Hello,

We build robot cells for small machine shops and sell them through dealers. Our customers want one robot to tend two or three machines in a row. Please design a floor-standing linear seventh axis, complete with its six-axis arm and two-finger gripper. We expect to sell 150 a year.

The track must give at least 1.75 m of travel at up to 1.6 m/s, and cross that distance in 2.5 s with a full load. The arm carries 10 kg at its tool flange and reaches at least 1.15 m from its base axis to its last joint. The gripper handles parts of up to 2 kg, and its fingers open by 10 mm in all.

Without the arm's reach, it must fit a floor area of 3 m by 1 m and weigh no more than 180 kg with the arm. The arm's mounting face should be 650 to 900 mm above the floor. Dealers set it on floors up to 20 mm out of level, and may not drill them. Users must be able to bolt on guards and trays anywhere along the frame without drilling it either.

The tool flange follows ISO 9409-1-50-4-M6. The arm's foot must also fit our dealers' pedestals, which have four M8 screws and two 8 mm dowels on a 170 mm circle. Supply is 230 V, 1,700 W. The shops are dusty and coolant splashes about, so the arm needs IP54.

There must be an emergency stop at each end, and the track must halt within 300 mm of a stop at full speed. If the power fails, the arm must not fall, yet someone must be able to force it aside by hand. A dealer's technician must be able to take up slack in the track's drive with the arm in place.

You will be building it in your light machine shop. We know that you have no welding bay, and that two fitters with hand tools and a bench press do all the assembly.

Regards

## Design

## What the arm does to the track

About 48 kg moves: the arm 29, its load 10, the carriage 8 and the gripper 1. At 1.6 m/s that is ½ × 48 × 1.6² = 61 J.

Crossing 1.75 m in 2.5 s needs 4 × 1.75 / 2.5² = 1.12 m/s², or 54 N. With 30 N allowed for drag, the drive must give 84 N near full speed.

The tool flange can lie 1.33 m from the shoulder, so the load alone gives 10 × 9.81 × 1.33 = 130 N m. The links add nearly as much. I take 250 N m at rest, an estimate still to be tested, and 330 N m at the shoulder's peak.

The stand may not be anchored. Its feet are 440 mm either side of the middle, so 163 kg resists tipping with 163 × 9.81 × 0.44 = 704 N m, against 250 at rest. In a hard swing the arm's inertia also pushes sideways, 0.9 m above the floor, so that is to be tested.

## Choices that set the layout

| Question | Chosen | Rejected, and why |
|---|---|---|
| Frame | 45 mm T-slot extrusion, bolted | Welded steel: no welding bay, and guards would need drilled holes |
| Supports | Three legs, 1,012.5 mm apart | Two legs: twice the span sags eight times as much under the same load |
| Drive | Toothed belt, motor on the frame | A 32 × 32 ball screw needs 3,000 rpm, but whirls near 1,000 at 2.2 m. A rack puts the 6.7 kg motor on the carriage |
| Guides | Supported 16 mm shafts, self-aligning bushings | Profile rails are stiffer, but want machined seats, which sawn extrusion lacks |
| Arm reducers | Strain wave, 101:1, hollow | Planetary: 3 arcmin of backlash is 1.1 mm at 1.3 m |
| Arm brakes | Pin, star wheel and slipping clutch | A pin in a fixed wheel stops the rotor dead, and nobody could push the arm |

The beam is 2,295 mm long. Less the 270 mm carriage and 102 mm of absorber at each end, that leaves 1,821 mm of travel. The track's top is at 725 mm and the arm's foot at 775.

## Keeping the bushings within their rating

The shafts are 135 mm apart. Their supports stand on the beams' outer faces, so each bushing opens sideways and takes the arm's tipping on its weaker side, rated at 1,000 N.

One bushing at each corner fails: 250 / 0.135 / 2 + 118 N of weight = 1,044 N. I use a pair at each corner, 66 and 112 mm from the middle. Reaching diagonally, the worst then carries about 680 N at rest and 880 N at the shoulder's peak. The shafts' give may raise that to 970 N. Full base torque at the same moment adds 330 × 0.112 / 0.0676 = 547 N sideways and takes the total past 1,000 N, so the arm's control must never allow both peaks together; that setting isn't in the model yet. If power fails in a swing, the shoulder's clutch passes 450 N m: (880 − 59) × 450 / 330 + 59 = 1,179 N, 59 of it weight. That is too much, so the clutch needs a weaker spring, or the carriage stronger bushings.

## Moving and stopping the carriage

Thirty teeth of 5 mm pitch feed 150 mm a turn, so 1.6 m/s is only 640 rpm and a stepper can drive the pulley directly. Its 12 N m holds 12 × 2π / 0.15 = 503 N. It gives about 375 N when slow and 100 N at full speed, against the 84 N needed.

The belt runs over the rear beam and returns through its hollow. At 400 N a strand, it loads each pulley's axle with 800 N. One belt anchor slides 11 mm, enough for a tooth's pitch and the belt's stretch. Two screws in the carriage's end push it. Its lock screws lie outside the arm's foot, and slots in the adapter plate let a key reach them.

The motor's power-off brake gives 8 N m, or 335 N: 61 / 335 = 0.182 m, plus about 55 mm while the relay and brake respond. Beyond the sensors stand 150 J absorbers of 100 mm stroke. They see 61 J, or 91 J if the motor still pushes with 300 N.

## Six joints from three sizes

| Joints | Static load, estimated | Motor × 101 × 0.8, rated / peak | Speed | Clutch slips at |
|---|---|---|---|---|
| Base, shoulder | 250 N m (shoulder) | 280 / 330 N m | 120°/s | 210 N m (base), 450 N m (shoulder) |
| Elbow | 110 N m | 120 / 150 N m | 180°/s | 210 N m |
| Wrists | 18 N m | 40 / 56 N m, of 61 available | 180°/s | 93 N m |

Each reducer brings its own cross-roller output bearing. A pilot centres the next link on the hub, and a dowel in a radial slot only clocks it, so the dowel's radius need not be exact.

When power fails, a spring lifts a pin between the star wheel's six spokes. The clutch limits the pin's steady load to 4.4 / 0.029 = 152 N at the shoulder, where it is highest. The blow as it catches the wheel at speed is to be tested.

The links are tubes with bonded collars. The upper one, 106 × 3, sees 330 N m / 24,300 mm³ = 14 MPa. Radial screws join the collars to the housings. At the elbow, the worst of twelve M4 on a 47 mm radius carries 2 × 150 / (12 × 0.047) = 532 N.

## Making 150 a year without welding

| Pieces | Material | Process | What it asks of the shape |
|---|---|---|---|
| Beams | 6063-T6 | Sawn extrusion, painted | Square cuts; few holes |
| Gussets, 4,500 a year | A380 | Die-cast, drilled | 1.5° draft, drawn along the diagonal |
| Carriage, end blocks, bushing housings | 6061-T6 | Milled | Bearing seats bored in one set-up |
| Cabinet, covers, brackets | 5052-H32 | Laser-cut, bent | One sheet thickness a piece |
| Joint housings | A356 | Sand-cast, milled | Barrel walls of 4.5 mm or more, blended stubs |
| Joint caps; beam end caps | ABS; PA6 | Injection-moulded | Draft, even walls |
| Collars, motor cans, end plates | 6061-T6 | Turned | Round, with drilling jigs |
| Rotor shafts | 42CrMo4 | Turned, tempered, ground | Steps falling from one collar |
| Star wheels | Stainless 304 | Laser-cut | Flat |

Motors, reducers, bearings, guide shafts, bushings, belt, chain, absorbers, sensors, supplies, the arm's control box and the gripper are bought.

## Power and signals to a moving arm

A drag chain of 90 mm bend radius carries one cable to the arm's foot. Inside the arm, 48 V and a data pair pass through a tube in each hollow joint, from drive board to drive board. The tube turns with the output and keeps the cores off the rotor.

The track's controller has its own supplies. Its safety relay cuts the stepper's supply, drops the track's brake and signals the arm's box.

## Building and servicing it

T-nuts go into the beams first. Then come outriggers, lower beams, legs and track, and after them the bushings, end blocks and belt. The carriage is lowered onto the bushings and belt anchors.

In each joint the clutch is pressed on before the reducer goes in, with the shaft's nose on the anvil, so the force bypasses the bearings. Three screws release each driven joint's cap and expose its drive board.

## Check against the brief

- **Travel:** met, 1,815 mm between the sensors.
- **1.6 m/s and 2.5 s:** 2.2 s by calculation; thrust at full speed to be tested.
- **10 kg:** met on torque with the load's centre at the flange, but only 11 % at the shoulder and 8 % at the elbow remain against the rated values. Common reducers of sizes 32 and 25 allow about 216 and 108 N m on average, so long spells at full stretch would shorten their life. Both therefore come from a high-torque series, which allows about 280 and 140 N m at a higher price; their life is to be tested.
- **Reach:** met, 612 + 572.3 + 115.7 = 1,300 mm.
- **Gripper:** 12 mm of opening, met. Two 70 N fingers at a friction of 0.5 hold 70 N; a 2 kg part weighs 20 N, and the rest is for acceleration. Friction is to be tested.
- **Floor area:** met, 2.69 m long over the absorbers, and 0.99 m over the feet.
- **Mass:** met by estimate, 153 kg.
- **Mounting height and levelling:** met, 775 mm, with 25 mm each way.
- **No anchors:** met at rest, 704 N m against 250; hard swings are to be tested. If power fails as the upright arm swings sideways, the shoulder's clutch gives 450 + 0.9 × 450 / 1.33 = 755 N m, or more with the arm folded, and can lift the feet. At 382.5 mm out they would resist with only about 600 N m, so they stand 440 mm out, close to the edge of the 1 m floor. Their 704 N m still falls short, so the shoulder's clutch must slip sooner, though still above 250 N m. The arm's control should also slow such swings, which shortens the lift, until tests show no tipping; the program has neither so far. An absorber of 25 mm stroke would push with 69 J / 25 mm = 2.8 kN on average, more than the rubber soles' grip of 163 × 9.81 × 0.8 = 1.3 kN, and an overrun would shift the stand. With 100 mm of stroke it is (61 + 300 × 0.1) / 0.1 = 910 N. The thicker M36 bodies sit 30 mm in front of the track's middle, clear of the end blocks. The end stops' 12 mm take their thread over only a third of its diameter, so threadlocker holds both the body and its lock nut. Few makers offer that stroke in so slim a body, so one must still confirm it for 48 kg; the grip on a wet floor is to be tested.
- **Guards without drilling:** met by the free slots. Once the frame is built most are closed at their ends, so guards need drop-in nuts.
- **Interfaces:** met; the flange has four M6 and a 6 mm dowel hole on a 50 mm circle, the foot four M8 holes and two 8 mm dowel places on 170 mm.
- **230 V, 1,700 W:** met by calculation; the draw in use is to be tested. The supplies can deliver 350 + 68 + 1,200 = 1,618 W, which at 90 % efficiency would draw 1,800 W if all ran full at once. The arm's box is therefore set to slow moves that ask for more than 20 of its 25 A: (350 + 68 + 960) / 0.9 = 1,531 W, and 1,680 W if the efficiency is only 82 %.
- **IP54:** lip seals, foam strips and bands are fitted; to be tested. The track controller's side vents are open to coolant and need filtered hoods.
- **Emergency stops:** met, one at each end. The halt takes about 240 mm of the 300 allowed, by estimate; to be tested. The relay cuts only the mains side of the motor supply, so how long its stored charge drives on must be worked out.
- **Power failure:** holding is met, but each pin may wait 60° of rotor for a spoke, so shoulder, elbow and wrist together can let the tool sink 0.0104 × (1.33 + 0.72 + 0.15) = 0.023 m. With the shoulder's spring, forcing the base round would take at least 450 / 1.3 = 350 N with the arm stretched, and far more with it folded. The base bears no weight, so its clutch has the elbow's spring: 210 / 1.3 = 162 N, plus the reducer's friction, turns the stretched arm, and a folded one is opened at the elbow first; that is to be tested. A still weaker spring would let the arm swing out as the track brakes, at 250 / 9.81 × 335 / 48 = 178 N m; how far it swings on after a stop is to be measured.
- **Taking up slack:** met, arm in place.
- **No welding, two fitters:** nothing is welded, met. Both bearings of each pulley are pressed into the end block on the track, beyond the bench press, so the fitters need a draw screw for them.

Other thin margins are the bushings, 970 N of 1,000 before any base torque or clutch slip, and the elbow's screws, 532 N against about 600 N of friction. A slipping clutch asks 532 × 210 / 150 = 745 N there, and 2 × 450 / (24 × 0.057) = 658 N at the upper arm, so both need more screws or lighter clutches. The wrists' eight M3 screws are worse off: 2 × 56 / (8 × 0.037) = 378 N at peak torque, against about 340 N by the same measure, so they may slip until their shanks bear. They need twelve M4, as at the elbow; that is to be tested. The belt stretches and position is read at the motor, so repeatability is to be measured.

design.py (build123d, millimetres) builds the pieces and their assembly, and ends with product, the parts list, where each made piece names the folder of its shop programs. Its other words: bodies: what moves as one, the first standing still; joins: how the copies of a body hold; joints: a tree, each at 0 in the pose drawn; stops: copies that meet at the end of a range; couples: gears, screws, belts and cables; cables: drawn only; order: each copy with the way it comes from, and how far; show: about six seconds of the product at work; yearly: how many are made in a year; spec: the ratings, loads, sizes and flows of such a product; drives: what moves each axis; tools: tool points with their payload. Part 1 of 5:

FILE: design.py
"""A belt-driven seventh axis on a T-slot frame, carrying a 10 kg six-axis arm with a two-finger gripper."""

import math
from dataclasses import dataclass
from functools import cache

from build123d import *


X, Y, Z = Vector(1, 0, 0), Vector(0, 1, 0), Vector(0, 0, 1)
ORIGIN = Vector(0, 0, 0)
ON_FLOOR = (Align.CENTER, Align.CENTER, Align.MIN)
LEAD_IN = 0.5  # chamfer on bores, spigots and shaft ends
PLAY = 0.04  # comes off a spigot that locates, or is bonded
TIGHT = 0.04  # goes onto a seat that is pressed and carries torque
SEAT_TIGHT, JOURNAL_TIGHT = 0.02, 0.01  # a bearing's seats: off the housing's bore, N7, and onto the shaft, k6
SLIP = 0.02  # the play of a bearing's sliding or bonded seat, H7, and of a pilot that centres a shaft
SPIGOT_PLAY, WIDE_PLAY = 0.08, 0.16  # come off a large spigot in a milled bore, and off a rim that must float in one
DOWEL_FLOAT = 0.5  # each way along its slot, for a dowel that only clocks a piece
RUNNING = 0.06  # between the fixed and the moving part of a bought unit
STRETCH, SQUEEZE = 0.979, 0.35  # a rubber ring's bore against its seat, and what it is pressed in on each face
LIP_SQUEEZE = 0.15  # of a joint's running gap

# ISO metric screws: pitch, tap drill, clearance hole, counterbore, countersink
PITCH = {3: 0.5, 4: 0.7, 5: 0.8, 6: 1, 8: 1.25, 12: 1.75}
TAP_DRILL = {3: 2.5, 4: 3.3, 5: 4.2, 6: 5, 8: 6.8, 12: 10.2}
CLEARANCE = {3: 3.4, 4: 4.5, 5: 5.5, 6: 6.6, 8: 9}
COUNTERBORE = {3: 6.5, 4: 8, 5: 10, 6: 11, 8: 15}
COUNTERSINK = {3: 6.72, 4: 8.96, 8: 17.92}
# Heads: diameter, height, key
CAP_HEAD = {3: (5.5, 3, 2.5), 4: (7, 4, 3), 5: (8.5, 5, 4), 6: (10, 6, 5), 8: (13, 8, 6)}
BUTTON_HEAD = {3: (5.7, 1.65, 2), 4: (7.6, 2.2, 2.5), 6: (10.5, 3.3, 4), 8: (14, 4.4, 5)}
# Ball bearings: bore, outside, width, outside of the inner ring
BEARINGS = {6702: (15, 21, 4, 17), 6703: (17, 23, 4, 19), 6704: (20, 27, 4, 22.6), 6805: (25, 37, 7, 28.8), 6806: (30, 42, 7, 33.8)}

# T-slot section, 8.2 slots on a 45 grid; points are (along the face, out from the middle of a cell)
GRID = 45
HALF = GRID / 2
SLOT_MOUTH = [(8.3, 22.5), (6.5, 18.7), (4.1, 18.7), (4.1, 15.8)]
SLOT_AT_CORNER = SLOT_MOUTH + [(11, 15.8), (12.4, 14), (6, 7.6)]
SLOT_AT_HOLLOW = SLOT_MOUTH + [(9.2, 15.8), (9.2, 10.8), (6, 7.6)]
CORNER_HOLLOW = [(20.2, 20.2), (10.6, 20.2), (9.6, 17.8), (12, 17.8), (17.8, 12), (17.8, 9.6), (20.2, 10.6)]
MIDDLE_HOLLOW = [(19.6, 11.2), (10, 11.2), (6.4, 7.6)]
CORE_HALF, CORE_FLUTES, FLUTE_WIDTH = 7.6, (5.2, 6.5), 1.6
RELIEF_WIDTH, RELIEF_DEPTH, BEAM_CORNER = 15, 1, 2
LIP_DEPTH, NUT_THICKNESS, NUT_WIDTH, NUT_END = 6.7, 6.8, 17.6, 10
CORE_THREAD = 28

# Frame
STATION_PITCH = 22.5 * GRID
STATIONS = (-STATION_PITCH, 0, STATION_PITCH)
TRACK_LENGTH, OUTRIGGER_LENGTH, LEG_LENGTH = 51 * GRID, 970, 10 * GRID  # the feet stand 440 either side of the middle
LOWER_BEAM_LENGTH = STATION_PITCH - 2 * GRID
TRACK_END = TRACK_LENGTH / 2
BASE_BOTTOM = 95
BASE_TOP = BASE_BOTTOM + 2 * GRID
LEG_TOP = BASE_TOP + LEG_LENGTH
TRACK_TOP = LEG_TOP + 2 * GRID
PLATE = 6  # the frame's plates and gussets are this thick under their screws
PLATE_CORNER = 3
GUSSET_WEB, GUSSET_DRAFT, GUSSET_ROOT, GUSSET_INSET = 4.5, 1.5, 2, 0.25
FOOT_PLATE, FOOT_PAD, FOOT_PAD_HEIGHT, FOOT_STUD, FOOT_STUD_TOP = 20, 114, 15, 12, 115  # the stud enters the outrigger, and levels by 25 each way
FOOT_SOLE = 3
CAP_THICKNESS, CAP_PEG, CAP_PEG_LENGTH, CAP_PEG_BORE = 3, 6.88, 10, 3.4
UPRIGHTS = (-647.5, -377.5)
SILL_LENGTH = UPRIGHTS[1] - UPRIGHTS[0] - GRID

# Chain shelf and drag chain
SHELF_LENGTH, SHELF_ARM_LENGTH, SHELF_Y, SHELF_BOTTOM = 21 * GRID, 8 * GRID, 247.5, 430
SHELF_TOP = SHELF_BOTTOM + GRID
CHAIN_GUIDES = (147, 533, 903)
CHAIN_HEIGHT, CHAIN_WIDTH, CHAIN_PITCH, CHAIN_RADIUS, CHAIN_SIDE, CHAIN_BAR = 35, 80, 45, 90, 6, (18, 4)
CHAIN_START, CHAIN_BEND, CHAIN_END_LENGTH, CHAIN_END_TOP, CHAIN_END_PLAY = 55, 1140, 50, 8, 0.3
CHAIN_TOP = SHELF_TOP + CHAIN_HEIGHT + 2 * CHAIN_RADIUS + CHAIN_END_PLAY + CHAIN_END_TOP
BRACKET_SHEET, BRACKET_WIDTH, BRACKET_X = 3, 60, 55  # chain bracket
BRACKET_SCREWS_Y, BRACKET_SCREWS_X, CHAIN_SCREWS_Y = 140, 18, 20

# Guides; sizes out from the beam's face, and down from its top
SHAFT, SHAFT_OUT, SHAFT_DOWN = 16, 22.5, 10
SHAFT_Y = GRID + SHAFT_OUT
SUPPORT_SECTIONS, SUPPORT_GAP = 3, 1
SUPPORT_PITCH = TRACK_LENGTH / SUPPORT_SECTIONS
SUPPORT_BLOCK, SUPPORT_HALF, SUPPORT_SEAT, SUPPORT_FOOT, SUPPORT_FLANK = 9, 8.6, 4, 23.5, 10.7
SUPPORT_SCALLOP = 21
FOOT_SCREWS = (-337.5, -112.5, 112.5, 337.5)
SHAFT_SCREWS = [2 * GRID * k for k in range(-4, 5)]  # close enough for the shaft to load the bushings evenly
BUSHING, BUSHING_LENGTH, BUSHING_OPENING = 26, 36, 72
HOUSING_LENGTH, HOUSING_HALF, HOUSING_BACK, HOUSING_OPEN_SIDE, HOUSING_SCREWS = 45, 20, 23, 15, (-11.25, 11.25)
HOUSING_SCREWS_OUT = 16  # the carriage's screws pass beside the bore with 1.7 of wall, for a full diameter of thread
# A pair at each corner keeps each bushing within its side rating under the stretched arm
BUSHINGS_X = (-112, -66, 66, 112)

# Carriage
CARRIAGE_X = 863
CARRIAGE_LENGTH, CARRIAGE_WIDTH, CARRIAGE_THICKNESS = 6 * GRID, 7 * GRID, 20
CARRIAGE_BOTTOM = TRACK_TOP - SHAFT_DOWN + HOUSING_HALF
ADAPTER_SIDE, ADAPTER_THICKNESS, ADAPTER_SCREWS, RISER_THICKNESS = 5 * GRID, 12, 98, 8
ARM_FLOOR = CARRIAGE_BOTTOM + CARRIAGE_THICKNESS + ADAPTER_THICKNESS + RISER_THICKNESS
BELT_POCKET = (240, 42, 10, 8)  # length, width, depth, corner
ANCHOR_LENGTH, ANCHOR_WIDTH, ANCHOR_X, ANCHOR_TRAVEL = 50, 40, 85, 11  # its travel takes up a tooth's pitch and the belt's stretch
ANCHOR_SCREWS, KEY_SLOT = [(17, -7), (17, 7)], (17, 12)  # they lie outside the arm's base, and a key reaches them through the adapter
CLAMP_THICKNESS, CLAMP_SCREWS, CLAMP_GRIP, TENSION_SCREWS = 3, (20, 15), 11, (-10, 10)
ANCHOR_CHANNEL = (21, 1.4)  # the clamp plate seats beside it, and squeezes the belt's back by 0.3

# Belt drive: 30 teeth of 5 mm pitch feed 150 mm a turn
PULLEY_TEETH, BELT_PITCH, BELT_WIDTH, BELT_BACK = 30, 5, 20, 1.7
PULLEY, PULLEY_WIDTH, PULLEY_HUB, PULLEY_END = 46.6, 21, 28.5, 12
GROOVE, GROOVE_DEPTH, GROOVE_FLANK, TOOTH_TIP = 3.3, 2.2, 6, 0.45  # HTD 5M
PULLEY_FLANGE, PULLEY_FLANGE_SEAT, PULLEY_FLANGE_SHEET = 52, 36, 1
PULLEY_OUT, PULLEY_DOWN = 50, 19
PULLEY_X, PULLEY_Z = TRACK_END + PULLEY_OUT, TRACK_TOP - PULLEY_DOWN
BELT_TOP = PULLEY_Z + PULLEY / 2 + BELT_BACK
ANCHOR_HEIGHT = CARRIAGE_BOTTOM + BELT_POCKET[2] - BELT_TOP + ANCHOR_CHANNEL[1]
BLOCK_NOSE, BLOCK_TOP, BLOCK_BOTTOM = 35, 33, 2 * GRID - PULLEY_DOWN  # from the pulley's axis
FORK_WIDTH, FORK_BACK, FORK_BOTTOM, FORK_CORNER = 24.4, 28, 36, 10.5
BELT_WAY_CORNER, BELT_WAY_HEIGHT, BLOCK_SCREW_SEAT = 3.2, 8, 13.5
BIG_SEAT_END, BIG_SHOULDER = -13.4, 38  # along the pulley's axis, and the bore of the shoulder there
AXLE_HEAD, AXLE_HEAD_LENGTH, AXLE_END, RING_GROOVE, RING_GROOVE_WIDTH = 33, 1.5, 22, 23.9, 1.3  # DIN 471 groove
KEY, KEY_LENGTH, KEY_SUNK = 6, 18, 3.6  # DIN 6885 key
COVER_SHEET, BEARING_COVER, BEARING_COVER_SCREWS, PULLEY_COVER_SCREWS = 1.5, 62, 25.5, (17, (-22, 20))
# NEMA 34 face
MOTOR_SIDE, MOTOR_LENGTH, MOTOR_PILOT, MOTOR_HOLES, MOTOR_SHAFT, MOTOR_SHAFT_LENGTH, MOTOR_KEY = 86, 156, 73, 69.6, 14, 37, 5
MOTOR_FLANGE, MOTOR_PLATE, MOTOR_PLATE_SCREWS, MOTOR_PLATE_BORE, MOTOR_PLATE_SPIGOT = 10, 12, 21, 36, 2
MOTOR_BRAKE, MOTOR_ENCODER = (84, 45), (58, 22)  # diameter and length, on the motor's tail

# Ends of the track. Carriage, arm and load are 48 kg, and 61 J at 1.6 m/s
STOP_THICKNESS, STOP_WIDTH, STOP_RISE, STOP_GAP = 12, 123, 45, 2
ABSORBER, ABSORBER_PITCH, ABSORBER_LENGTH, ABSORBER_STROKE, ABSORBER_AT, ABSORBER_NOSE = 36, 1.5, 200, 100, (-30, 20), 2  # it takes 91 J with the motor still driving, and pushes less than the feet grip
STROKE = TRACK_END - ABSORBER_NOSE - ABSORBER_STROKE - CARRIAGE_LENGTH / 2  # each way from the middle
# The M18 x 1 sensors see the flag from just before the carriage meets an absorber, and through all of the absorber's stroke
SENSOR, SENSOR_LENGTH, SENSOR_LEAD, SENSOR_DOWN, SENSOR_GAP = 18, 55, 3, 27, 4
SENSOR_X = STROKE + CARRIAGE_LENGTH / 2 - SENSOR_LEAD
FLAG_HEIGHT, FLAG_SHEET, FLAG_TOP = 42, 2, 13  # its top is measured from the guide shaft's axis
SENSOR_BRACKET_WIDTH, SENSOR_BRACKET_REACH, SENSOR_BRACKET_X = 70, 67, STATION_PITCH + GRID  # it shares two of the joining plate's screws
SENSOR_HOLES = (SENSOR_BRACKET_X - SENSOR_X, SENSOR_X - SENSOR_BRACKET_X)
STOP_STATION, STOP_STATION_AT, STOP_BUTTON_X, RESET_BUTTON_X = (106, 68, 53), (-105, -34), 19, -28  # one beyond each end, 690 above the floor

# Cabinets
CABINET_X, CABINET_BOTTOM, CABINET_WIDTH, CABINET_HEIGHT, CABINET_DEPTH = -555, 274, 300, 395, 130
CABINET_SHEET, CABINET_ROUND, CABINET_RETURN, CABINET_LIP = 2, 16, 20, 34
CABINET_SCREWS = (139, (45, 197, 349))
SOCKETS = {"fuse": (-112, 30), "mains": (-86, 65), "network": (-56, 65), "home": (-32, 40), "left stop": (4, 30), "motor": (20, 65), "limit": (50, 40),
           "stop out": (77, 40), "encoder": (108, 28), "right stop": (108, 65)}
LAMP_AT, LAMP_LENGTH = (28, 45), 20  # low in the right side: height and depth
# What the controller holds: middle, width, height, depth
UNITS = {"Motor supply": ((-10, 318), 215, 115, 30), "Logic supply": ((-88, 200), 82, 99, 30), "Stepper driver": ((72, 178), 97, 151, 52),
         "Safety relay": ((-12, 200), 45, 99, 75), "Mains terminals": ((-120.5, 104), 18, 60, 22)}
COMPUTER, INTERFACE = ((-55, 103), 54, 86), ((62, 58), 110, 70)
NETWORK_JACK = (16, 21, 14)  # RJ45: it opens toward the cabinet's floor, with 50 free for the plug
INTERFACE_PLUGS = {"24 V": (-36, 27), "computer": (-48, 0), "driver": (10, 28), "home": (-28, -27), "limit": (0, -27), "relay": (28, -27)}
BOARD, BOARD_INSET, STANDOFF, EARTH_STUD = 1.6, 5, 10, (-125, 45)
COVER_STUD, FUSE_HOLDER = (-100, CABINET_HEIGHT, 100), 30
ARM_BOX_X, ARM_BOX_BOTTOM, ARM_BOX = -490, 295, (390, 160, 300)
ARM_BOX_LUG, ARM_BOX_DOOR = 16, 15
# Cable clips on the back of the outer legs: slot, height and diameter of the cable
CLIPS = {"motor": (HALF - STATION_PITCH, 460, 10), "encoder": (HALF - STATION_PITCH, 400, 5), "home": (HALF - STATION_PITCH, 352, 5), "left stop": (HALF - STATION_PITCH, 305, 5),
         "limit": (STATION_PITCH - HALF, 352, 5), "right stop": (STATION_PITCH - HALF, 305, 5)}
CLIP_BAND, CLIP_WIDTH, CLIP_REACH = 1, 25, 15  # wide enough to span the slot

SHOULDER_HEIGHT, SHOULDER_OFFSET, UPPER_ARM, ELBOW_OFFSET, FOREARM, WRIST_OFFSET, TOOL_OFFSET = 127.3, 176, 612, 128, 572.3, 115.7, 92.2
POSE = {"base": 117.5, "shoulder": -95, "elbow": 138.5, "wrist 1": -133.5, "wrist 2": -90, "wrist 3": 42}
ELBOW_REACH = 168  # the elbow's drive turns 360 each way, but beyond this the wrist meets the shoulder
RATIO = 101
SHELL, SHELL_FILLET, CAP_WALL, CAP_DRAFT, CAP_SEAM, CAP_SCREW_POCKET = 4.5, 2, 2.4, 1.5, 1, 7
GASKET = (4, 1.5)  # foam under a cap's rim, pressed into the seam
PROUD, PILOT = 2, 2  # a reducer stands proud of its housing, and its hub enters the next link
POSTS, PLATE_SCREWS = (60, 180, 300), (30, 150, 270)
SOLENOID_ANGLE, MOTOR_HEAD_ANGLE, OUTPUT_HEAD_ANGLE, LEAD_ANGLE = 90, 200, 240, 330
MOTOR_RING_UP, STAR_UP, OUTPUT_RING_UP, BOARD_UP, RING_HEIGHT, STAR_THICKNESS = 2, 13, 20.5, 28, 4, 4  # above the end plate
# The star wheel slips between two linings, friction 0.35: springs of 360, 170 and 90 N give 4.4, 2.1 and 0.9 N m, or 450, 210 and 93 N m at the joints; the base takes the elbow's spring
CLUTCH_UP, CLUTCH_FLANGE, CLUTCH_FLAT, CLUTCH_PLAY, LINING, PRESSURE_PLATE, CLUTCH_SPRING = 6.5, 1.5, 0.8, 0.3, 1, 1, 2
SOLENOID, BRAKE_PIN, BRAKE_LIFT, LEAD_INSET, LEAD_SLOT = 13, 4, 3.3, 5.5, 5
HEAD_WIDTH, HEAD_PEG, HEAD_PEGS = 14, 2, (-5, 5)  # two pegs locate each encoder head
BEARING_FLOAT, TUBE_STEP, V_RING, GENERATOR = 0.5, 2, 4.5, 8
SPIGOT_LENGTH, BAND, TUBE_RING, PLUG_LENGTH, TUBE_WALL = 11, 1, 5, 25, 3
TUBE_PIN, TUBE_PIN_IN = 4, 12  # a pin at each end of a tube clocks its collar while the glue sets


@dataclass(frozen=True)
class Train:
    """What turns with a joint's motor."""

    bearing: int
    bore: float
    magnet_seat: float
    tail: float  # the shaft's end, under the clutch
    tube_bearing: int
    encoder: float
    star: float
    solenoid: float  # its distance from the axis
    sleeve: tuple  # of the clutch's hub: diameter, groove
    spring: float
    lining: float
    lead_hole: float

    journal = property(lambda self: BEARINGS[self.bearing][0])
    nose = property(lambda self: self.journal - 1.5)
    ring_seat = property(lambda self: self.journal - 0.5)
    cable_tube = property(lambda self: BEARINGS[self.tube_bearing][0])
    tube_bore = property(lambda self: self.cable_tube - 2)


@dataclass(frozen=True)
class JointSize:
    """One of the arm's three joint sizes. Heights inside are measured from the reducer's front face."""

    barrel: float
    face: float  # from the stub's axis to the output end
    gap: float  # the running gap, which the seal fills
    crown: float  # from the stub's axis to the top of the cap
    rim: tuple  # height of the sloping rim: far from the stub, at the axis, over the stub
    cap_round: float
    blend: float
    posts: float  # radius of the cap screws
    post: float  # length of the spacers over the board
    train: Train
    reducer: tuple  # diameter, length
    register: float  # the recess in its back, which centres the motor
    ring_screws: tuple  # circle, thread, length, count, depth of the heads
    hub: tuple  # diameter, end
    hub_screws: tuple  # circle, thread, length
    dowel: float
    web: float  # what the hub screws clamp
    cup: float  # flexspline
    can: tuple  # diameter, flange, end
    ledge: tuple  # bore, thickness
    stator: tuple  # diameter, bore, start, length
    lead: float  # over the insulation of the motor's leads: 0.5, 1 or 1.5 mm2

    radius = property(lambda self: self.barrel / 2)
    front = property(lambda self: -self.face - PROUD)
    ledge_start = property(lambda self: self.reducer[1] + self.can[1])
    ledge_end = property(lambda self: self.ledge_start + self.ledge[1])
    bearing_width = property(lambda self: BEARINGS[self.train.bearing][2])
    front_bearing = property(lambda self: self.reducer[1] + 2)
    rear_bearing = property(lambda self: self.can[2] - 2)
    generator = property(lambda self: self.reducer[1] - 1 - GENERATOR)
    deck = property(lambda self: self.can[2] + max(self.bearing_width, 5) + 1)
    can_screws = property(lambda self: (self.can[0] + self.stator[0]) / 4)
    cap_seat = property(lambda self: self.front + self.deck + BOARD_UP + BOARD + self.post)
    flat = property(lambda self: self.can[0] / 2 + 0.5)  # the cable passes beside it


@dataclass(frozen=True)
class Stub:
    """The side branch of a joint housing."""

    diameter: float
    length: float
    screw: int
    count: int
    wall: float
    band: float

    bore = property(lambda self: self.diameter - 2 * self.wall)
    spigot = property(lambda self: self.bore - SPIGOT_PLAY)


LIGHT = Train(bearing=6704, bore=16, magnet_seat=22.5, tail=18, tube_bearing=6702, encoder=28, star=52, solenoid=22, sleeve=(24, 22.9), spring=29, lining=34, lead_hole=7)
HEAVY = Train(bearing=6805, bore=18, magnet_seat=28, tail=21, tube_bearing=6703, encoder=34, star=66, solenoid=29, sleeve=(28, 26.6), spring=38, lining=42, lead_hole=9)
SMALL = JointSize(barrel=88, face=56, gap=3, crown=51, rim=(9, 20, 44), cap_round=5, blend=6, posts=34, post=10, train=LIGHT,
                  reducer=(79, 22), register=60, ring_screws=(70, 4, 30, 6, 4.5), hub=(56, 10), hub_screws=(42, 4, 12), dowel=4, web=6, cup=44,
                  can=(61, 4, 57), ledge=(62, 9), stator=(50, 30, 32, 22), lead=1.4)
MEDIUM = JointSize(barrel=118, face=62, gap=3, crown=65, rim=(26, 37, 58), cap_round=6, blend=8, posts=48, post=10, train=HEAVY,
                   reducer=(107, 28), register=82, ring_screws=(95, 5, 35, 8, 8), hub=(76, 13), hub_screws=(60, 6, 16), dowel=5, web=6, cup=63,
                   can=(82, 5, 71), ledge=(84, 11), stator=(70, 42, 40, 26), lead=2)
LARGE = JointSize(barrel=150, face=84.3, gap=5, crown=81, rim=(20, 36, 73), cap_round=7, blend=8, posts=63, post=20, train=HEAVY,
                  reducer=(138, 34), register=106, ring_screws=(124, 6, 45, 8, 7), hub=(100, 16), hub_screws=(80, 8, 20), dowel=6, web=8, cup=82,
                  can=(98, 6, 99), ledge=(110, 13), stator=(85, 52, 48, 44), lead=2.3)
SHOULDER_STUB = Stub(146, SHOULDER_OFFSET - LARGE.face - LARGE.gap, screw=4, count=24, wall=6, band=12)
UPPER_ARM_STUB = Stub(126, 88, screw=4, count=24, wall=6, band=12)
ELBOW_STUB = Stub(114, 71, screw=4, count=12, wall=5, band=12)
FOREARM_STUB = Stub(104, 71, screw=4, count=12, wall=5, band=12)
WRIST_STUB = Stub(84, WRIST_OFFSET - SMALL.face - SMALL.gap, screw=3, count=8, wall=5, band=10)
FOREARM_FACE = ELBOW_OFFSET - MEDIUM.face - MEDIUM.gap
FOREARM_POST = MEDIUM.cap_seat + FOREARM_FACE - PILOT - MEDIUM.web
UPPER_TUBE, FOREARM_TUBE = 106, 85
TUBE_PIN_ANGLES = {UPPER_TUBE: 90, FOREARM_TUBE: 270}
# Each end of a tube is a turned collar, bonded in
COLLARS = {"Shoulder collar": (UPPER_ARM_STUB, UPPER_TUBE, 2), "Elbow collar": (ELBOW_STUB, UPPER_TUBE, 2),
           "Forearm collar": (FOREARM_STUB, FOREARM_TUBE, 18), "Wrist collar": (WRIST_STUB, FOREARM_TUBE, 2)}  # stub, tube, flare
TUBE_START = {name: stub.length + TUBE_RING + flare for name, (stub, tube, flare) in COLLARS.items()}
UPPER_TUBE_LENGTH = UPPER_ARM - TUBE_START["Shoulder collar"] - TUBE_START["Elbow collar"]
FOREARM_TUBE_LENGTH = FOREARM - TUBE_START["Forearm collar"] - TUBE_START["Wrist collar"]
ARM_BASE, ARM_BASE_FLANGE, ARM_BASE_CIRCLE, ARM_BASE_HOLLOW, ARM_SOCKET_Z, ARM_SOCKET = 190, 12, 170, 130, 21.7, 15
ARM_BASE_HEIGHT = SHOULDER_HEIGHT - LARGE.face - LARGE.gap
ARM_BASE_SCREWS, ARM_BASE_DOWELS = (45, 135, 225, 315), (0, 180)
ARM_DOWEL, RISER_DOWEL_HOLE = 8, 8.3  # the dowels pass freely through the riser, and locate the arm's base by a hole and a slot
# ISO 9409-1-50-4-M6
TOOL_BOSS, TOOL_BOSS_HEIGHT, TOOL_CIRCLE, TOOL_RECESS, TOOL_RECESS_DEPTH, TOOL_DOWEL = 63, 6.5, 50, 31.5, 6, 6
TOOL_HEIGHT = TOOL_OFFSET - SMALL.face - SMALL.gap
TOOL_SCREWS, TOOL_SOCKET_Z, TOOL_SOCKET_ANGLE = (45, 135, 225, 315), 19, 90

# Gripper; heights from the tool flange
GRIPPER, GRIPPER_ADAPTER, GRIPPER_SPIGOT, GRIPPER_SPIGOT_LENGTH, LIGHT_BAND = 88, 23, 70, 10, 5
GRIPPER_NECK, GRIPPER_END, GRIPPER_TOP, GRIPPER_BOTTOM = 36, 117, (62, 74), (52, 56)
GRIPPER_SCREWS, GRIPPER_SCREWS_UP = (30, 150, 270), 4.5  # they go on into the gripper's spigot, and a dowel clocks it
CABLE_SLOT, CABLE_SLOT_FLOOR = 5, 5.5  # the gripper's lead is laid in from above, with its plug on
JAW, JAW_X, JAW_STROKE, JAW_OPEN = (10, 24, 12), 10, 6, 4
FINGER_LENGTH, FINGER_THICKNESS, FINGER_TIP, FINGER_SCREWS, PAD = 46, 6, 10, (-6, 6), (9, 10, 14)


# ---------------------------------------------------------------- features that many pieces share


def polar(radius, angle, z=0):
    return Vector(radius * math.cos(math.radians(angle)), radius * math.sin(math.radians(angle)), z)


def around(count):
    """Angles of a bolt circle, which straddles the x axis."""
    return [(k + 0.5) * 360 / count for k in range(count)]


def corners(x, y):
    return [(-x, -y), (x, -y), (x, y), (-x, y)]


def spot(at, z=Z, x=None):
    """A place, with the piece's z and x axes along the given ways."""
    return Plane(at, x_dir=x, z_dir=z).location


def chamfered(profile, size=LEAD_IN):
    """A counter-clockwise half section (radius, z) with its square outside corners broken."""
    points = []
    for before, here, after in zip(profile[-1:] + profile, profile, profile[1:] + profile[:1]):
        into, out = Vector(here) - Vector(before), Vector(after) - Vector(here)
        leg = min(size, into.length * 0.4, out.length * 0.4)
        if here[0] > 0 and leg >= 0.2 and into.normalized().cross(out.normalized()).Z > 0.99:
            points += [tuple(Vector(here) + way.normalized() * leg)[:2] for way in (-into, out)]
        else:
            points.append(here)
    return points


def half_section(profile):
    with BuildSketch(Plane.XZ) as section:
        Polygon(*profile, align=None)
    return section.sketch


def ring_profile(outside, bore, start, end):
    return [(bore / 2, start), (outside / 2, start), (outside / 2, end), (bore / 2, end)]


def strip_section(path, sheet, radius):
    """Sheet that is bent at right angles along the given middle line."""
    path = [Vector(p) for p in path]
    ways = [(b - a).normalized() for a, b in zip(path, path[1:])]
    lefts = [Z.cross(way) * sheet / 2 for way in ways]
    mitres = [lefts[0], *(a + b for a, b in zip(lefts, lefts[1:])), lefts[-1]]
    with BuildSketch() as section:
        Polygon(*[p - m for p, m in zip(path, mitres)], *[p + m for p, m in zip(path, mitres)][::-1], align=None)
        for point, mitre, a, b in zip(path[1:], mitres[1:], ways, ways[1:]):
            inside = mitre * a.cross(b).Z
            fillet(section.vertices().sort_by_distance(point + inside)[0], radius)
            fillet(section.vertices().sort_by_distance(point - inside)[0], radius + sheet)
    return section.sketch


@dataclass(frozen=True)
class Drilling:
    """A hole: its mouth, the way into the metal, and its depth at full diameter."""

    at: Vector
    along: Vector
    d: float
    depth: float
    blind: bool = False
    thread: float = 0
    length: float = 0
    pitch: float = 0
    sink: float = 0
    recess: float = 0
    recess_depth: float = 0
    reamed: bool = False


def plain(at, along, d, depth, **more):
    return Drilling(Vector(at), along, d, depth, **more)


def counterbored(at, along, m, depth, grip):
    return plain(at, along, CLEARANCE[m], depth, recess=COUNTERBORE[m], recess_depth=depth - grip)


def countersunk(at, along, m, depth, sunk=0):
    return plain(at, along, CLEARANCE[m], depth, sink=COUNTERSINK[m] + 2 * sunk)


def tapped(at, along, m, length, blind=False):
    return plain(at, along, TAP_DRILL[m], length + 2 * PITCH[m] * blind, blind=blind, thread=m, length=length, pitch=PITCH[m])


def hole_cutter(hole):
    r = hole.d / 2
    if hole.recess:
        mouth = [(hole.recess / 2, -0.2), (hole.recess / 2, hole.recess_depth), (r, hole.recess_depth)]
    elif hole.sink:
        mouth = [(hole.sink / 2 + 0.2, -0.2), (r, hole.sink / 2 - r)]
    else:
        r = max(r, hole.thread / 2)
        mouth = [(r, -0.2)]
    if hole.blind:
        run_out = [(r, hole.length), (hole.d / 2, hole.length)] if hole.thread else []
        end = [*run_out, (hole.d / 2, hole.depth), (0, hole.depth + 0.3 * hole.d)]
    else:
        end = [(r, hole.depth + 0.2), (0, hole.depth + 0.2)]
    section = Face(Wire.make_polygon([(x, 0, z) for x, z in [(0, -0.2), *mouth, *end]]))
    return Solid.revolve(section, 360, Axis.Z).moved(spot(hole.at, hole.along))


def drill(holes):
    """Cuts the holes in the part that is being built."""
    add([hole_cutter(hole) for hole in holes], mode=Mode.SUBTRACT)


@dataclass(frozen=True)
class DowelSlot:
    """A radial slot on the x axis, whose flanks fit a dowel: its middle, and the heights between which it is cut."""

    dowel: float
    x: float
    bottom: float
    top: float

    width = property(lambda self: self.dowel + PLAY)
    length = property(lambda self: self.width + 2 * DOWEL_FLOAT)


def slot_section(slot):
    with BuildSketch(Plane.XY.offset(slot.bottom)) as section:
        with Locations((slot.x, 0)):
            SlotOverall(slot.length, slot.width)
    return section.sketch


def turned_piece(profile, holes=(), slots=()):
    with BuildPart() as piece:
        revolve(half_section(profile), Axis.Z)
        if holes:
            drill(holes)
        for slot in slots:
            extrude(slot_section(slot), slot.top - slot.bottom, dir=Z, mode=Mode.SUBTRACT)
    return piece.part


def threads(holes):
    """The tapped holes of a bought unit."""
    return [{"male": False, "d": h.thread, "pitch": h.pitch, "from": h.at, "to": h.at + h.along * h.length} for h in holes if h.thread]


def thread(male, d, pitch, start, end):
    return {"male": male, "d": d, "pitch": pitch, "from": [0, 0, start], "to": [0, 0, end]}


# ---------------------------------------------------------------- standard parts


def make_screw(standard, m, length):
    """ISO 4762 cap, ISO 7380 button, ISO 10642 countersunk or ISO 4026 set screw."""
    shank = [(0, -length), (m * 0.4, -length), (m / 2, -length + m * 0.1)]
    if standard == "ISO4762":
        d, top, key = CAP_HEAD[m]
        head = [(m / 2, 0), (d / 2, 0), (d / 2, top * 0.9), (d * 0.45, top)]
    elif standard == "ISO7380":
        d, top, key = BUTTON_HEAD[m]
        head = [(m / 2, 0), (d / 2, 0), (d / 2, top * 0.15), (d * 0.42, top * 0.55), (d * 0.26, top)]
    elif standard == "ISO10642":
        top, key = 0, BUTTON_HEAD[m][2]
        head = [(m / 2, (m - COUNTERSINK[m]) / 2), (COUNTERSINK[m] / 2, 0)]
    else:
        top, key, head = 0, m / 2, [(m / 2, 0)]
    with BuildPart() as screw:
        revolve(half_section([*shank, *head, (0, top)]), Axis.Z)
        with BuildSketch(Plane.XY.offset(top)):
            RegularPolygon(key / 2, 6, major_radius=False)
        extrude(amount=-0.35 * m, mode=Mode.SUBTRACT)
    return screw.part


def make_ring(outside, bore, height):
    with BuildPart() as ring:
        revolve(half_section(ring_profile(outside, bore, 0, height)), Axis.Z)
    return ring.part


def make_dowel(d, length):
    with BuildPart() as dowel:
        revolve(half_section(chamfered(ring_profile(d, 0, 0, length), d / 10)), Axis.Z)
    return dowel.part


def make_nut(m, across, height):
    with BuildPart() as nut:
        with BuildSketch():
            RegularPolygon(across / 2, 6, major_radius=False)
            Circle(m / 2, mode=Mode.SUBTRACT)
        extrude(amount=height)
    return nut.part


def bearing_seat(number):
    return BEARINGS[number][1] - SEAT_TIGHT


def make_bearing_ring(number, outer):
    bore, outside, width, race = BEARINGS[number]
    ball, play = (outside - race) / 5, RUNNING * outer
    with BuildPart() as ring:
        revolve(half_section(ring_profile(outside, race + 0.2, 0, width) if outer else ring_profile(race, bore, 0, width)), Axis.Z)
        chamfer(ring.edges().filter_by(GeomType.CIRCLE).group_by(SortBy.RADIUS)[-1 if outer else 0], 0.3)
        balls = ring_profile(race + 2 * (ball + play), race - 0.2, width / 2 - ball - play, width / 2 + ball + play)
        revolve(half_section(balls), Axis.Z, mode=Mode.SUBTRACT if outer else Mode.ADD)
    return ring.part


def row(count):
    return [(k - (count - 1) / 2) * GRID for k in range(count)]


def t_nut_holes(count):
    return [tapped((x, 0, -LIP_DEPTH), -Z, 8, NUT_THICKNESS) for x in row(count)]


def make_t_nut(count):
    """Lies along x under the lips of a slot in the face z = 0."""
    top, bottom = -LIP_DEPTH, -LIP_DEPTH - NUT_THICKNESS
    side = [(5, bottom), (NUT_WIDTH / 2, bottom + NUT_WIDTH / 2 - 5), (NUT_WIDTH / 2, top)]
    with BuildPart() as nut:
        with BuildSketch(Plane.YZ):
            Polygon(*side, *[(-u, v) for u, v in side[::-1]], align=None)
        extrude(amount=row(count)[-1] + NUT_END, both=True)
        drill(t_nut_holes(count))
    return nut.part


def make_spacer(length):
    """Hexagon spacer, M3 male and female."""
    with BuildPart() as spacer:
        with BuildSketch():
            RegularPolygon(2.75, 6, major_radius=False)
        extrude(amount=length)
        Cylinder(1.5, 5, align=(Align.CENTER, Align.CENTER, Align.MAX))
        drill([tapped((0, 0, length), -Z, 3, 7, blind=True)])
    return spacer.part


def make_clinch_nut():
    with BuildPart() as nut:
        revolve(half_section([(2, -0.9), (2.7, -0.9), (2.7, 0), (3.95, 0), (3.95, 2), (2, 2)]), Axis.Z)
    return nut.part


def make_socket(m, barrel, length):
    """A panel socket: thread below its hexagon, and the barrel that the plug screws onto above."""
    with BuildPart() as socket:
        with BuildSketch():
            RegularPolygon(max(m, barrel) / 2 + 1.5, 6, major_radius=False)
        extrude(amount=3)
        Cylinder(m / 2, length, align=(Align.CENTER, Align.CENTER, Align.MAX))
        Cylinder(barrel / 2, 11, align=ON_FLOOR)
    return socket.part


def make_plug(barrel, length):
    """A keyed round plug; it stands on the socket's hexagon."""
    r = barrel / 2
    with BuildPart() as plug:
        revolve(half_section([(r, 3), (r + 2, 3), (r + 2, 14), (r + 1.2, 14), (r + 1.2, length * 0.8), (r * 0.7, length), (0, length), (0, 11), (r, 11)]), Axis.Z)
    return plug.part


def make_gland():
    with BuildPart() as gland:
        revolve(half_section([(4.5, -8), (8, -8), (8, 0), (7.6, 0), (7.6, 5.5), (10.6, 5.5), (10.6, 19), (7.6, 25), (4.5, 25)]), Axis.Z)
        with BuildSketch():
            RegularPolygon(9.5, 6, major_radius=False)
            Circle(4.5, mode=Mode.SUBTRACT)
        extrude(amount=3.5)
    return gland.part


def make_fuse_holder():
    """Its cap unscrews from outside the cabinet."""
    return turned_piece(chamfered([(0, -FUSE_HOLDER), (6, -FUSE_HOLDER), (6, -10), (SOCKET_THREAD / 2, -10), (SOCKET_THREAD / 2, 0), (10, 0), (10, 2), (7, 2), (7, 8), (0, 8)]))


def make_power_lamp():
    return turned_piece(chamfered([(0, -LAMP_LENGTH), (6, -LAMP_LENGTH), (6, -10), (SOCKET_THREAD / 2, -10), (SOCKET_THREAD / 2, 0), (9.5, 0), (9.5, 2), (6, 2), (5, 5), (0, 5)]))


def make_cable_clip(d):
    """A band round the cable, whose two ends lie under the screw."""
    with BuildPart() as clip:
        with BuildSketch(Plane.XZ):
            with Locations((-CLIP_REACH, 0)):
                Rectangle(CLIP_REACH + CLIP_WIDTH / 2, 2 * CLIP_BAND, align=Align.MIN)
            with Locations((-CLIP_REACH, d / 2 + CLIP_BAND)):
                Circle(d / 2 + CLIP_BAND)
                Circle(d / 2, mode=Mode.SUBTRACT)
        extrude(amount=CLIP_WIDTH / 2, both=True)
        drill([plain(ORIGIN, Z, CLEARANCE[8], 2 * CLIP_BAND)])
    return clip.part


def spacer_threads(length):
    return [thread(True, 3, 0.5, 0, -5), thread(False, 3, 0.5, length, length - 7)]


def socket_threads(m, pitch, length, barrel, barrel_pitch):
    return [thread(True, m, pitch, 0, -length), thread(True, barrel, barrel_pitch, 3, 11)]


# ---------------------------------------------------------------- frame


def turned(points, angle):
    return [tuple(Vector(p).rotate(Axis.Z, angle))[:2] for p in points]


def cores(cols, rows):
    return [(x, y) for x in row(cols) for y in row(rows)]


@cache
def beam_section(cols, rows):
    """The T-slot section of cols by rows cells: slots, ribbed screw cores, hollow corners and middle."""
    outline, middle = [], []
    for quarter, (along, out) in enumerate([(cols, rows), (rows, cols)] * 2):
        cell, face = -(out - 1) * HALF, -out * HALF
        side = [(-along * HALF, face)]
        for k, u in enumerate(row(along)):
            if k:
                side += [(-RELIEF_WIDTH / 2, face), (-RELIEF_WIDTH / 2, face + RELIEF_DEPTH), (RELIEF_WIDTH / 2, face + RELIEF_DEPTH), (RELIEF_WIDTH / 2, face)]
            side += [(u - a, cell - b) for a, b in (SLOT_AT_HOLLOW if k else SLOT_AT_CORNER)]
            side += [(u + a, cell - b) for a, b in (SLOT_AT_HOLLOW if k < along - 1 else SLOT_AT_CORNER)[::-1]]
        outline += turned(side, 90 * quarter)
        if along == 2:
            wall = [(HALF - b, cell - a) for a, b in MIDDLE_HOLLOW]
            inner_corner = [(HALF - CORE_HALF, cell + CORE_HALF)] * (out == 2)
            middle += turned([(-u, v) for u, v in wall[::-1]] + wall + inner_corner, 90 * quarter)
    flute_root = (TAP_DRILL[8] / 2 - FLUTE_WIDTH / 2 * math.sin(math.pi / 8)) / math.cos(math.pi / 8)
    core = []
    for k in range(8):
        tip = CORE_FLUTES[k % 2]
        core += turned([(flute_root, -FLUTE_WIDTH / 2), (tip, -FLUTE_WIDTH / 2), (tip, FLUTE_WIDTH / 2), (flute_root, FLUTE_WIDTH / 2)], 45 * k)
    with BuildSketch() as section:
        Polygon(*outline, align=None)
        fillet(section.vertices().filter_by(lambda v: abs(v.X) + abs(v.Y) > (cols + rows) * HALF - 0.1), BEAM_CORNER)
        if middle:
            Polygon(*middle, align=None, mode=Mode.SUBTRACT)
        with Locations(*cores(cols, rows)):
            Polygon(*core, align=None, mode=Mode.SUBTRACT)
        for quarter, cell in enumerate(corners((cols - 1) * HALF, (rows - 1) * HALF)):
            with Locations(cell):
                Polygon(*turned(CORNER_HOLLOW, 180 + 90 * quarter), align=None, mode=Mode.SUBTRACT)
    return section.sketch


def beam(cols, rows, length, holes=()):
    with BuildPart() as bar:
        extrude(beam_section(cols, rows), length, dir=Z)
        if holes:
            drill(holes)
    return bar.part


TRACK_BEAM_HOLES = [plain((x, y, z), way, TAP_DRILL[8], CORE_THREAD, thread=8, length=CORE_THREAD, pitch=PITCH[8])
                    for x, y in cores(1, 2) for z, way in ((0, Z), (TRACK_LENGTH, -Z))]
OUTRIGGER_HOLES = [plain((0, GRID, z), -Y, FOOT_STUD + 2, 5) for z in (GRID, OUTRIGGER_LENGTH - GRID)]  # over the feet
BEAMS = {"Outrigger": (2, 2, OUTRIGGER_LENGTH), "Lower beam": (2, 2, LOWER_BEAM_LENGTH), "Leg": (2, 2, LEG_LENGTH),
         "Track beam": (1, 2, TRACK_LENGTH), "Shelf": (1, 2, SHELF_LENGTH), "Shelf arm": (1, 1, SHELF_ARM_LENGTH),
         "Upright": (1, 1, LEG_LENGTH), "Sill": (1, 1, SILL_LENGTH)}


def make_outrigger():
    return beam(*BEAMS["Outrigger"], OUTRIGGER_HOLES)


def make_lower_beam():
    return beam(*BEAMS["Lower beam"])


def make_leg():
    return beam(*BEAMS["Leg"])


def make_track_beam():
    return beam(*BEAMS["Track beam"], TRACK_BEAM_HOLES)


def make_shelf():
    return beam(*BEAMS["Shelf"])


def make_shelf_arm():
    return beam(*BEAMS["Shelf arm"])


def make_upright():
    return beam(*BEAMS["Upright"])


def make_sill():
    return beam(*BEAMS["Sill"])


def make_joining_plate():
    """Its origin is the top of the leg."""
    side = [(GRID, -3 * GRID), (3 * GRID, 0), (3 * GRID, GRID)]
    with BuildPart() as plate:
        with BuildSketch() as outline:
            Polygon(*side, *[(-x, y) for x, y in side[::-1]], align=None)
            fillet(outline.vertices(), PLATE_CORNER)
            with Locations(*[(x, HALF) for x in row(6)], *[(x, y - 1.5 * GRID) for x, y in cores(2, 3)]):
                Circle(CLEARANCE[8] / 2, mode=Mode.SUBTRACT)
        extrude(amount=PLATE)
    return plate.part


def make_chain_guide():
    with BuildPart() as plate:
        with BuildSketch():
            RectangleRounded(2 * GRID, 2 * GRID, PLATE_CORNER)
            with Locations(*cores(2, 2)):
                Circle(CLEARANCE[8] / 2, mode=Mode.SUBTRACT)
        extrude(amount=PLATE)
    return plate.part


GUSSET_LEGS = ((X + Z).normalized(), (Z - X).normalized())  # a gusset stands on its corner, as it is cast


def gusset_holes(cells):
    return [plain(leg * (u + cells * HALF) + Y * v + other * PLATE, -other, CLEARANCE[8], PLATE)
            for leg, other in (GUSSET_LEGS, GUSSET_LEGS[::-1]) for u, v in cores(cells, cells)]


def gusset_top(cells):
    return (cells * GRID + PLATE) * math.sqrt(0.5)


def gusset_blank(cells):
    """Two flanges at a right angle between two webs, as cast."""
    reach, top = cells * GRID * math.sqrt(0.5), gusset_top(cells)
    lip, floor = 2 * reach - top, PLATE * math.sqrt(2)
    lean = math.tan(math.radians(GUSSET_DRAFT))
    width = cells * HALF - GUSSET_INSET
    with BuildPart() as pocket:
        with BuildSketch(Plane.XZ):
            Polygon((0, floor), (lip + 5, top + 5), (-lip - 5, top + 5), align=None)
        extrude(amount=width, both=True)
        with BuildSketch(Plane.YZ):
            inside = width - GUSSET_WEB
            Polygon((lean * top - inside, 0), (inside - lean * top, 0), (inside + lean * 5, top + 5), (-inside - lean * 5, top + 5), align=None)
        extrude(amount=2 * reach, both=True, mode=Mode.INTERSECT)
        fillet(pocket.edges().filter_by_position(Axis.Z, 0, top), GUSSET_ROOT)
    with BuildPart() as gusset:
        with BuildSketch(Plane.XZ):
            Polygon((0, 0), (reach, reach), (lip, top), (-lip, top), (-reach, reach), align=None)
        extrude(amount=width, both=True)
        with BuildSketch(Plane.YZ):
            side = [(width - lean * reach, 0), (width, reach), (width - lean * (top - reach), top)]
            Polygon(*side, *[(-y, z) for y, z in side[::-1]], align=None)
        extrude(amount=2 * reach, both=True, mode=Mode.INTERSECT)
        add(pocket.part, mode=Mode.SUBTRACT)
    return gusset.part


def gusset(cells):
    with BuildPart() as bracket:
        add(gusset_blank(cells))
        drill(gusset_holes(cells))
    return bracket.part


def make_gusset():
    return gusset(2)


def make_small_gusset():
    return gusset(1)


FOOT_PLATE_HOLES = [tapped((0, 0, FOOT_PLATE), -Z, FOOT_STUD, FOOT_PLATE), *(counterbored((x, y, FOOT_PLATE), -Z, 8, FOOT_PLATE, PLATE) for x, y in cores(2, 2))]


def make_foot_plate():
    with BuildPart() as plate:
        with BuildSketch():
            RectangleRounded(2 * GRID, 2 * GRID, BEAM_CORNER)
        extrude(amount=FOOT_PLATE)
        drill(FOOT_PLATE_HOLES)
    return plate.part


def make_foot_pad():
    r = FOOT_PAD / 2
    with BuildPart() as pad:
        revolve(half_section([(0, FOOT_SOLE), (r, FOOT_SOLE), (r, FOOT_PAD_HEIGHT - 4), (14, FOOT_PAD_HEIGHT), (12, FOOT_PAD_HEIGHT + 4), (0, FOOT_PAD_HEIGHT + 4)]), Axis.Z)
        fillet(pad.edges().filter_by(GeomType.CIRCLE).group_by(SortBy.RADIUS)[-1].sort_by(Axis.Z)[-1], 6)
    return pad.part


def make_foot_sole():
    return make_ring(FOOT_PAD - 2, 0, FOOT_SOLE)


def make_foot_stud():
    with BuildPart() as stud:
        with BuildSketch(Plane.XY.offset(FOOT_PAD_HEIGHT + 4)):
            RegularPolygon(7, 6, major_radius=False)
        extrude(amount=9)
        revolve(half_section(chamfered(ring_profile(FOOT_STUD, 0, FOOT_PAD_HEIGHT + 5, FOOT_STUD_TOP), 1)), Axis.Z)
    return stud.part


def end_cap(cols, rows):
    """A lid whose hollow pegs are pressed into the screw cores."""
    r, bore = CAP_PEG / 2, CAP_PEG_BORE / 2
    peg = turned_piece([(bore + 0.2, -CAP_PEG_LENGTH), (r - 0.4, -CAP_PEG_LENGTH), (r, -CAP_THICKNESS), (r, 0), (bore, 0)])
    with BuildPart() as cap:
        with BuildSketch():
            RectangleRounded(cols * GRID, rows * GRID, BEAM_CORNER)
        extrude(amount=CAP_THICKNESS, taper=3)
        with Locations(*cores(cols, rows)):
            add(peg)
    return cap.part


def make_outrigger_cap():
    return end_cap(2, 2)


def make_shelf_arm_cap():
    return end_cap(1, 1)


# ---------------------------------------------------------------- guides and carriage

SHAFT_HOLES = [tapped((0, SHAFT / 2, middle + x), -Y, 6, 10.5, blind=True)
               for middle in ((k - 1) * SUPPORT_PITCH for k in range(SUPPORT_SECTIONS)) for x in SHAFT_SCREWS]


def make_guide_shaft():
    """Predrilled shafting, which its mill taps before it hardens and grinds it."""
    with BuildPart() as shaft:
        Cylinder(SHAFT / 2, TRACK_LENGTH)
        drill(SHAFT_HOLES)
    return shaft.part


SUPPORT_LENGTH = SUPPORT_PITCH - SUPPORT_GAP
SUPPORT_BACK_HOLES = [counterbored((x, 0, 0), Z, 6, SHAFT_OUT - SHAFT / 2 + 1, 9) for x in SHAFT_SCREWS]
SUPPORT_FOOT_HOLES = [countersunk((x, SHAFT_DOWN - HALF, PLATE), -Z, 8, PLATE) for x in FOOT_SCREWS]


def support_section():
    """In y and z: its back lies on z = 0 and the shaft over y = 0; the offset foot reaches the slot."""
    seat = SHAFT_OUT - math.sqrt((SHAFT / 2) ** 2 - SUPPORT_SEAT**2)
    with BuildSketch() as section:
        Polygon((-SUPPORT_FOOT, 0), (SUPPORT_HALF, 0), (SUPPORT_HALF, SUPPORT_BLOCK), (SUPPORT_SEAT, seat), (-SUPPORT_SEAT, seat),
                (-SUPPORT_FLANK, PLATE), (-SUPPORT_FOOT, PLATE), align=None)
        with Locations((0, SHAFT_OUT)):
            Circle(SHAFT / 2, mode=Mode.SUBTRACT)
    return section.sketch

def make_shaft_support():
    with BuildPart() as support:
        extrude(Plane.YZ * support_section(), SUPPORT_LENGTH / 2, both=True)
        with Locations(*[hole.at for hole in SUPPORT_FOOT_HOLES]):
            Cylinder(SUPPORT_SCALLOP / 2, SHAFT_OUT, align=ON_FLOOR, mode=Mode.SUBTRACT)
        drill(SUPPORT_BACK_HOLES + SUPPORT_FOOT_HOLES)
    return support.part


def opening(reach):
    """The wedge toward +x through which the supports pass."""
    spread = reach * math.tan(math.radians(BUSHING_OPENING / 2))
    return [(0, 0), (reach, -spread), (reach, spread)]


HOUSING_WALL = HOUSING_BACK - BUSHING / 2
BUSHING_SEAT = BUSHING - SEAT_TIGHT
KEEPER_HOLES = [tapped((-HOUSING_BACK, 0, side * (BUSHING_LENGTH / 2 + 1.6)), X, 3, HOUSING_WALL + 0.5) for side in (-1, 1)]  # a set screw at each end of the bushing
HOUSING_HOLES = [*(tapped((-HOUSING_SCREWS_OUT, HOUSING_HALF, z), -Y, 8, 10, blind=True) for z in HOUSING_SCREWS), *KEEPER_HOLES,
                 *(tapped((-HOUSING_BACK, 0, z), X, 8, HOUSING_WALL + 1) for z in HOUSING_SCREWS),
                 tapped((0, -HOUSING_HALF, 0), Y, 6, HOUSING_HALF - BUSHING / 2 + 1)]


def make_bushing_housing():
    with BuildPart() as housing:
        with BuildSketch():
            with Locations(((HOUSING_OPEN_SIDE - HOUSING_BACK) / 2, 0)):
                RectangleRounded(HOUSING_BACK + HOUSING_OPEN_SIDE, 2 * HOUSING_HALF, 1)
            Circle(BUSHING_SEAT / 2, mode=Mode.SUBTRACT)
            Polygon(*opening(HOUSING_HALF), align=None, mode=Mode.SUBTRACT)
        extrude(amount=HOUSING_LENGTH / 2, both=True)
        drill(HOUSING_HOLES)
    return housing.part


def make_ball_bushing():
    with BuildPart() as bushing:
        revolve(half_section(chamfered(ring_profile(BUSHING, SHAFT + PLAY, -BUSHING_LENGTH / 2, BUSHING_LENGTH / 2))), Axis.Z)
        with BuildSketch():
            Polygon(*opening(HOUSING_HALF), align=None)
        extrude(amount=BUSHING_LENGTH, both=True, mode=Mode.SUBTRACT)
    return bushing.part


def make_grease_nipple():
    with BuildPart() as nipple:
        revolve(half_section([(0, -5), (3, -5), (3, 2), (2.2, 3), (2.2, 4.5), (3.2, 6), (2, 8.5), (0, 8.5)]), Axis.Z)
        with BuildSketch():
            RegularPolygon(3.5, 6, major_radius=False)
        extrude(amount=2.5)
    return nipple.part


BUSHING_SCREWS = [(x + u, side * (SHAFT_Y + HOUSING_SCREWS_OUT)) for side in (-1, 1) for x in BUSHINGS_X for u in HOUSING_SCREWS]
ANCHOR_GRIP, BUSHING_GRIP = 6, 4
ANCHOR_SLOTS = [(ANCHOR_X + u, HALF + v) for u, v in ANCHOR_SCREWS]
CARRIAGE_TOP_HOLES = [*(counterbored((x, y, CARRIAGE_THICKNESS), -Z, 8, CARRIAGE_THICKNESS, BUSHING_GRIP) for x, y in BUSHING_SCREWS),
                      *(tapped((x, y, CARRIAGE_THICKNESS), -Z, 8, CARRIAGE_THICKNESS) for x, y in corners(ADAPTER_SCREWS, ADAPTER_SCREWS)),
                      *(counterbored((-x, y, CARRIAGE_THICKNESS), -Z, 6, CARRIAGE_THICKNESS - BELT_POCKET[2], ANCHOR_GRIP) for x, y in ANCHOR_SLOTS)]
ANCHOR_SLOT, ANCHOR_HEAD_SLOT = 6.6, 11.4
CARRIAGE_UNDER_HOLES = [tapped((BRACKET_X + side * BRACKET_SCREWS_X, BRACKET_SCREWS_Y, 0), Z, 6, 12, blind=True) for side in (-1, 1)]
CARRIAGE_END_HOLES = [tapped((CARRIAGE_LENGTH / 2, HALF + v, BELT_POCKET[2] / 2), -X, 5, (CARRIAGE_LENGTH - BELT_POCKET[0]) / 2) for v in TENSION_SCREWS]


def make_carriage_plate():
    length, width, depth, corner = BELT_POCKET
    with BuildPart() as plate:
        with BuildSketch():
            RectangleRounded(CARRIAGE_LENGTH, CARRIAGE_WIDTH, PLATE_CORNER)
        extrude(amount=CARRIAGE_THICKNESS)
        with BuildSketch():
            with Locations((0, HALF)):
                RectangleRounded(length, width, corner)
        extrude(amount=depth, mode=Mode.SUBTRACT)
        for slot, floor in ((ANCHOR_SLOT, depth), (ANCHOR_HEAD_SLOT, depth + ANCHOR_GRIP)):
            with BuildSketch(Plane.XY.offset(floor)):
                with Locations(*ANCHOR_SLOTS):
                    SlotCenterToCenter(ANCHOR_TRAVEL, slot)
            extrude(amount=CARRIAGE_THICKNESS, mode=Mode.SUBTRACT)
        drill(CARRIAGE_TOP_HOLES + CARRIAGE_UNDER_HOLES + CARRIAGE_END_HOLES)
    return plate.part


def arm_base_holes(top, depth, hole, dowel_hole=ARM_DOWEL, dowels=ARM_BASE_DOWELS):
    """The arm's footprint: four screws and two 8 mm dowels on a 170 circle."""
    return [*(hole(polar(ARM_BASE_CIRCLE / 2, a, top)) for a in ARM_BASE_SCREWS),
            *(plain(polar(ARM_BASE_CIRCLE / 2, a, top), -Z, dowel_hole, depth, reamed=dowel_hole == ARM_DOWEL) for a in dowels)]


ADAPTER_HOLES = [*arm_base_holes(ADAPTER_THICKNESS, ADAPTER_THICKNESS, lambda at: tapped(at, -Z, 8, ADAPTER_THICKNESS)),
                 *(countersunk((x, y, ADAPTER_THICKNESS), -Z, 8, ADAPTER_THICKNESS) for x, y in corners(ADAPTER_SCREWS, ADAPTER_SCREWS))]
RISER_HOLES = arm_base_holes(RISER_THICKNESS, RISER_THICKNESS, lambda at: plain(at, -Z, CLEARANCE[8], RISER_THICKNESS), RISER_DOWEL_HOLE)
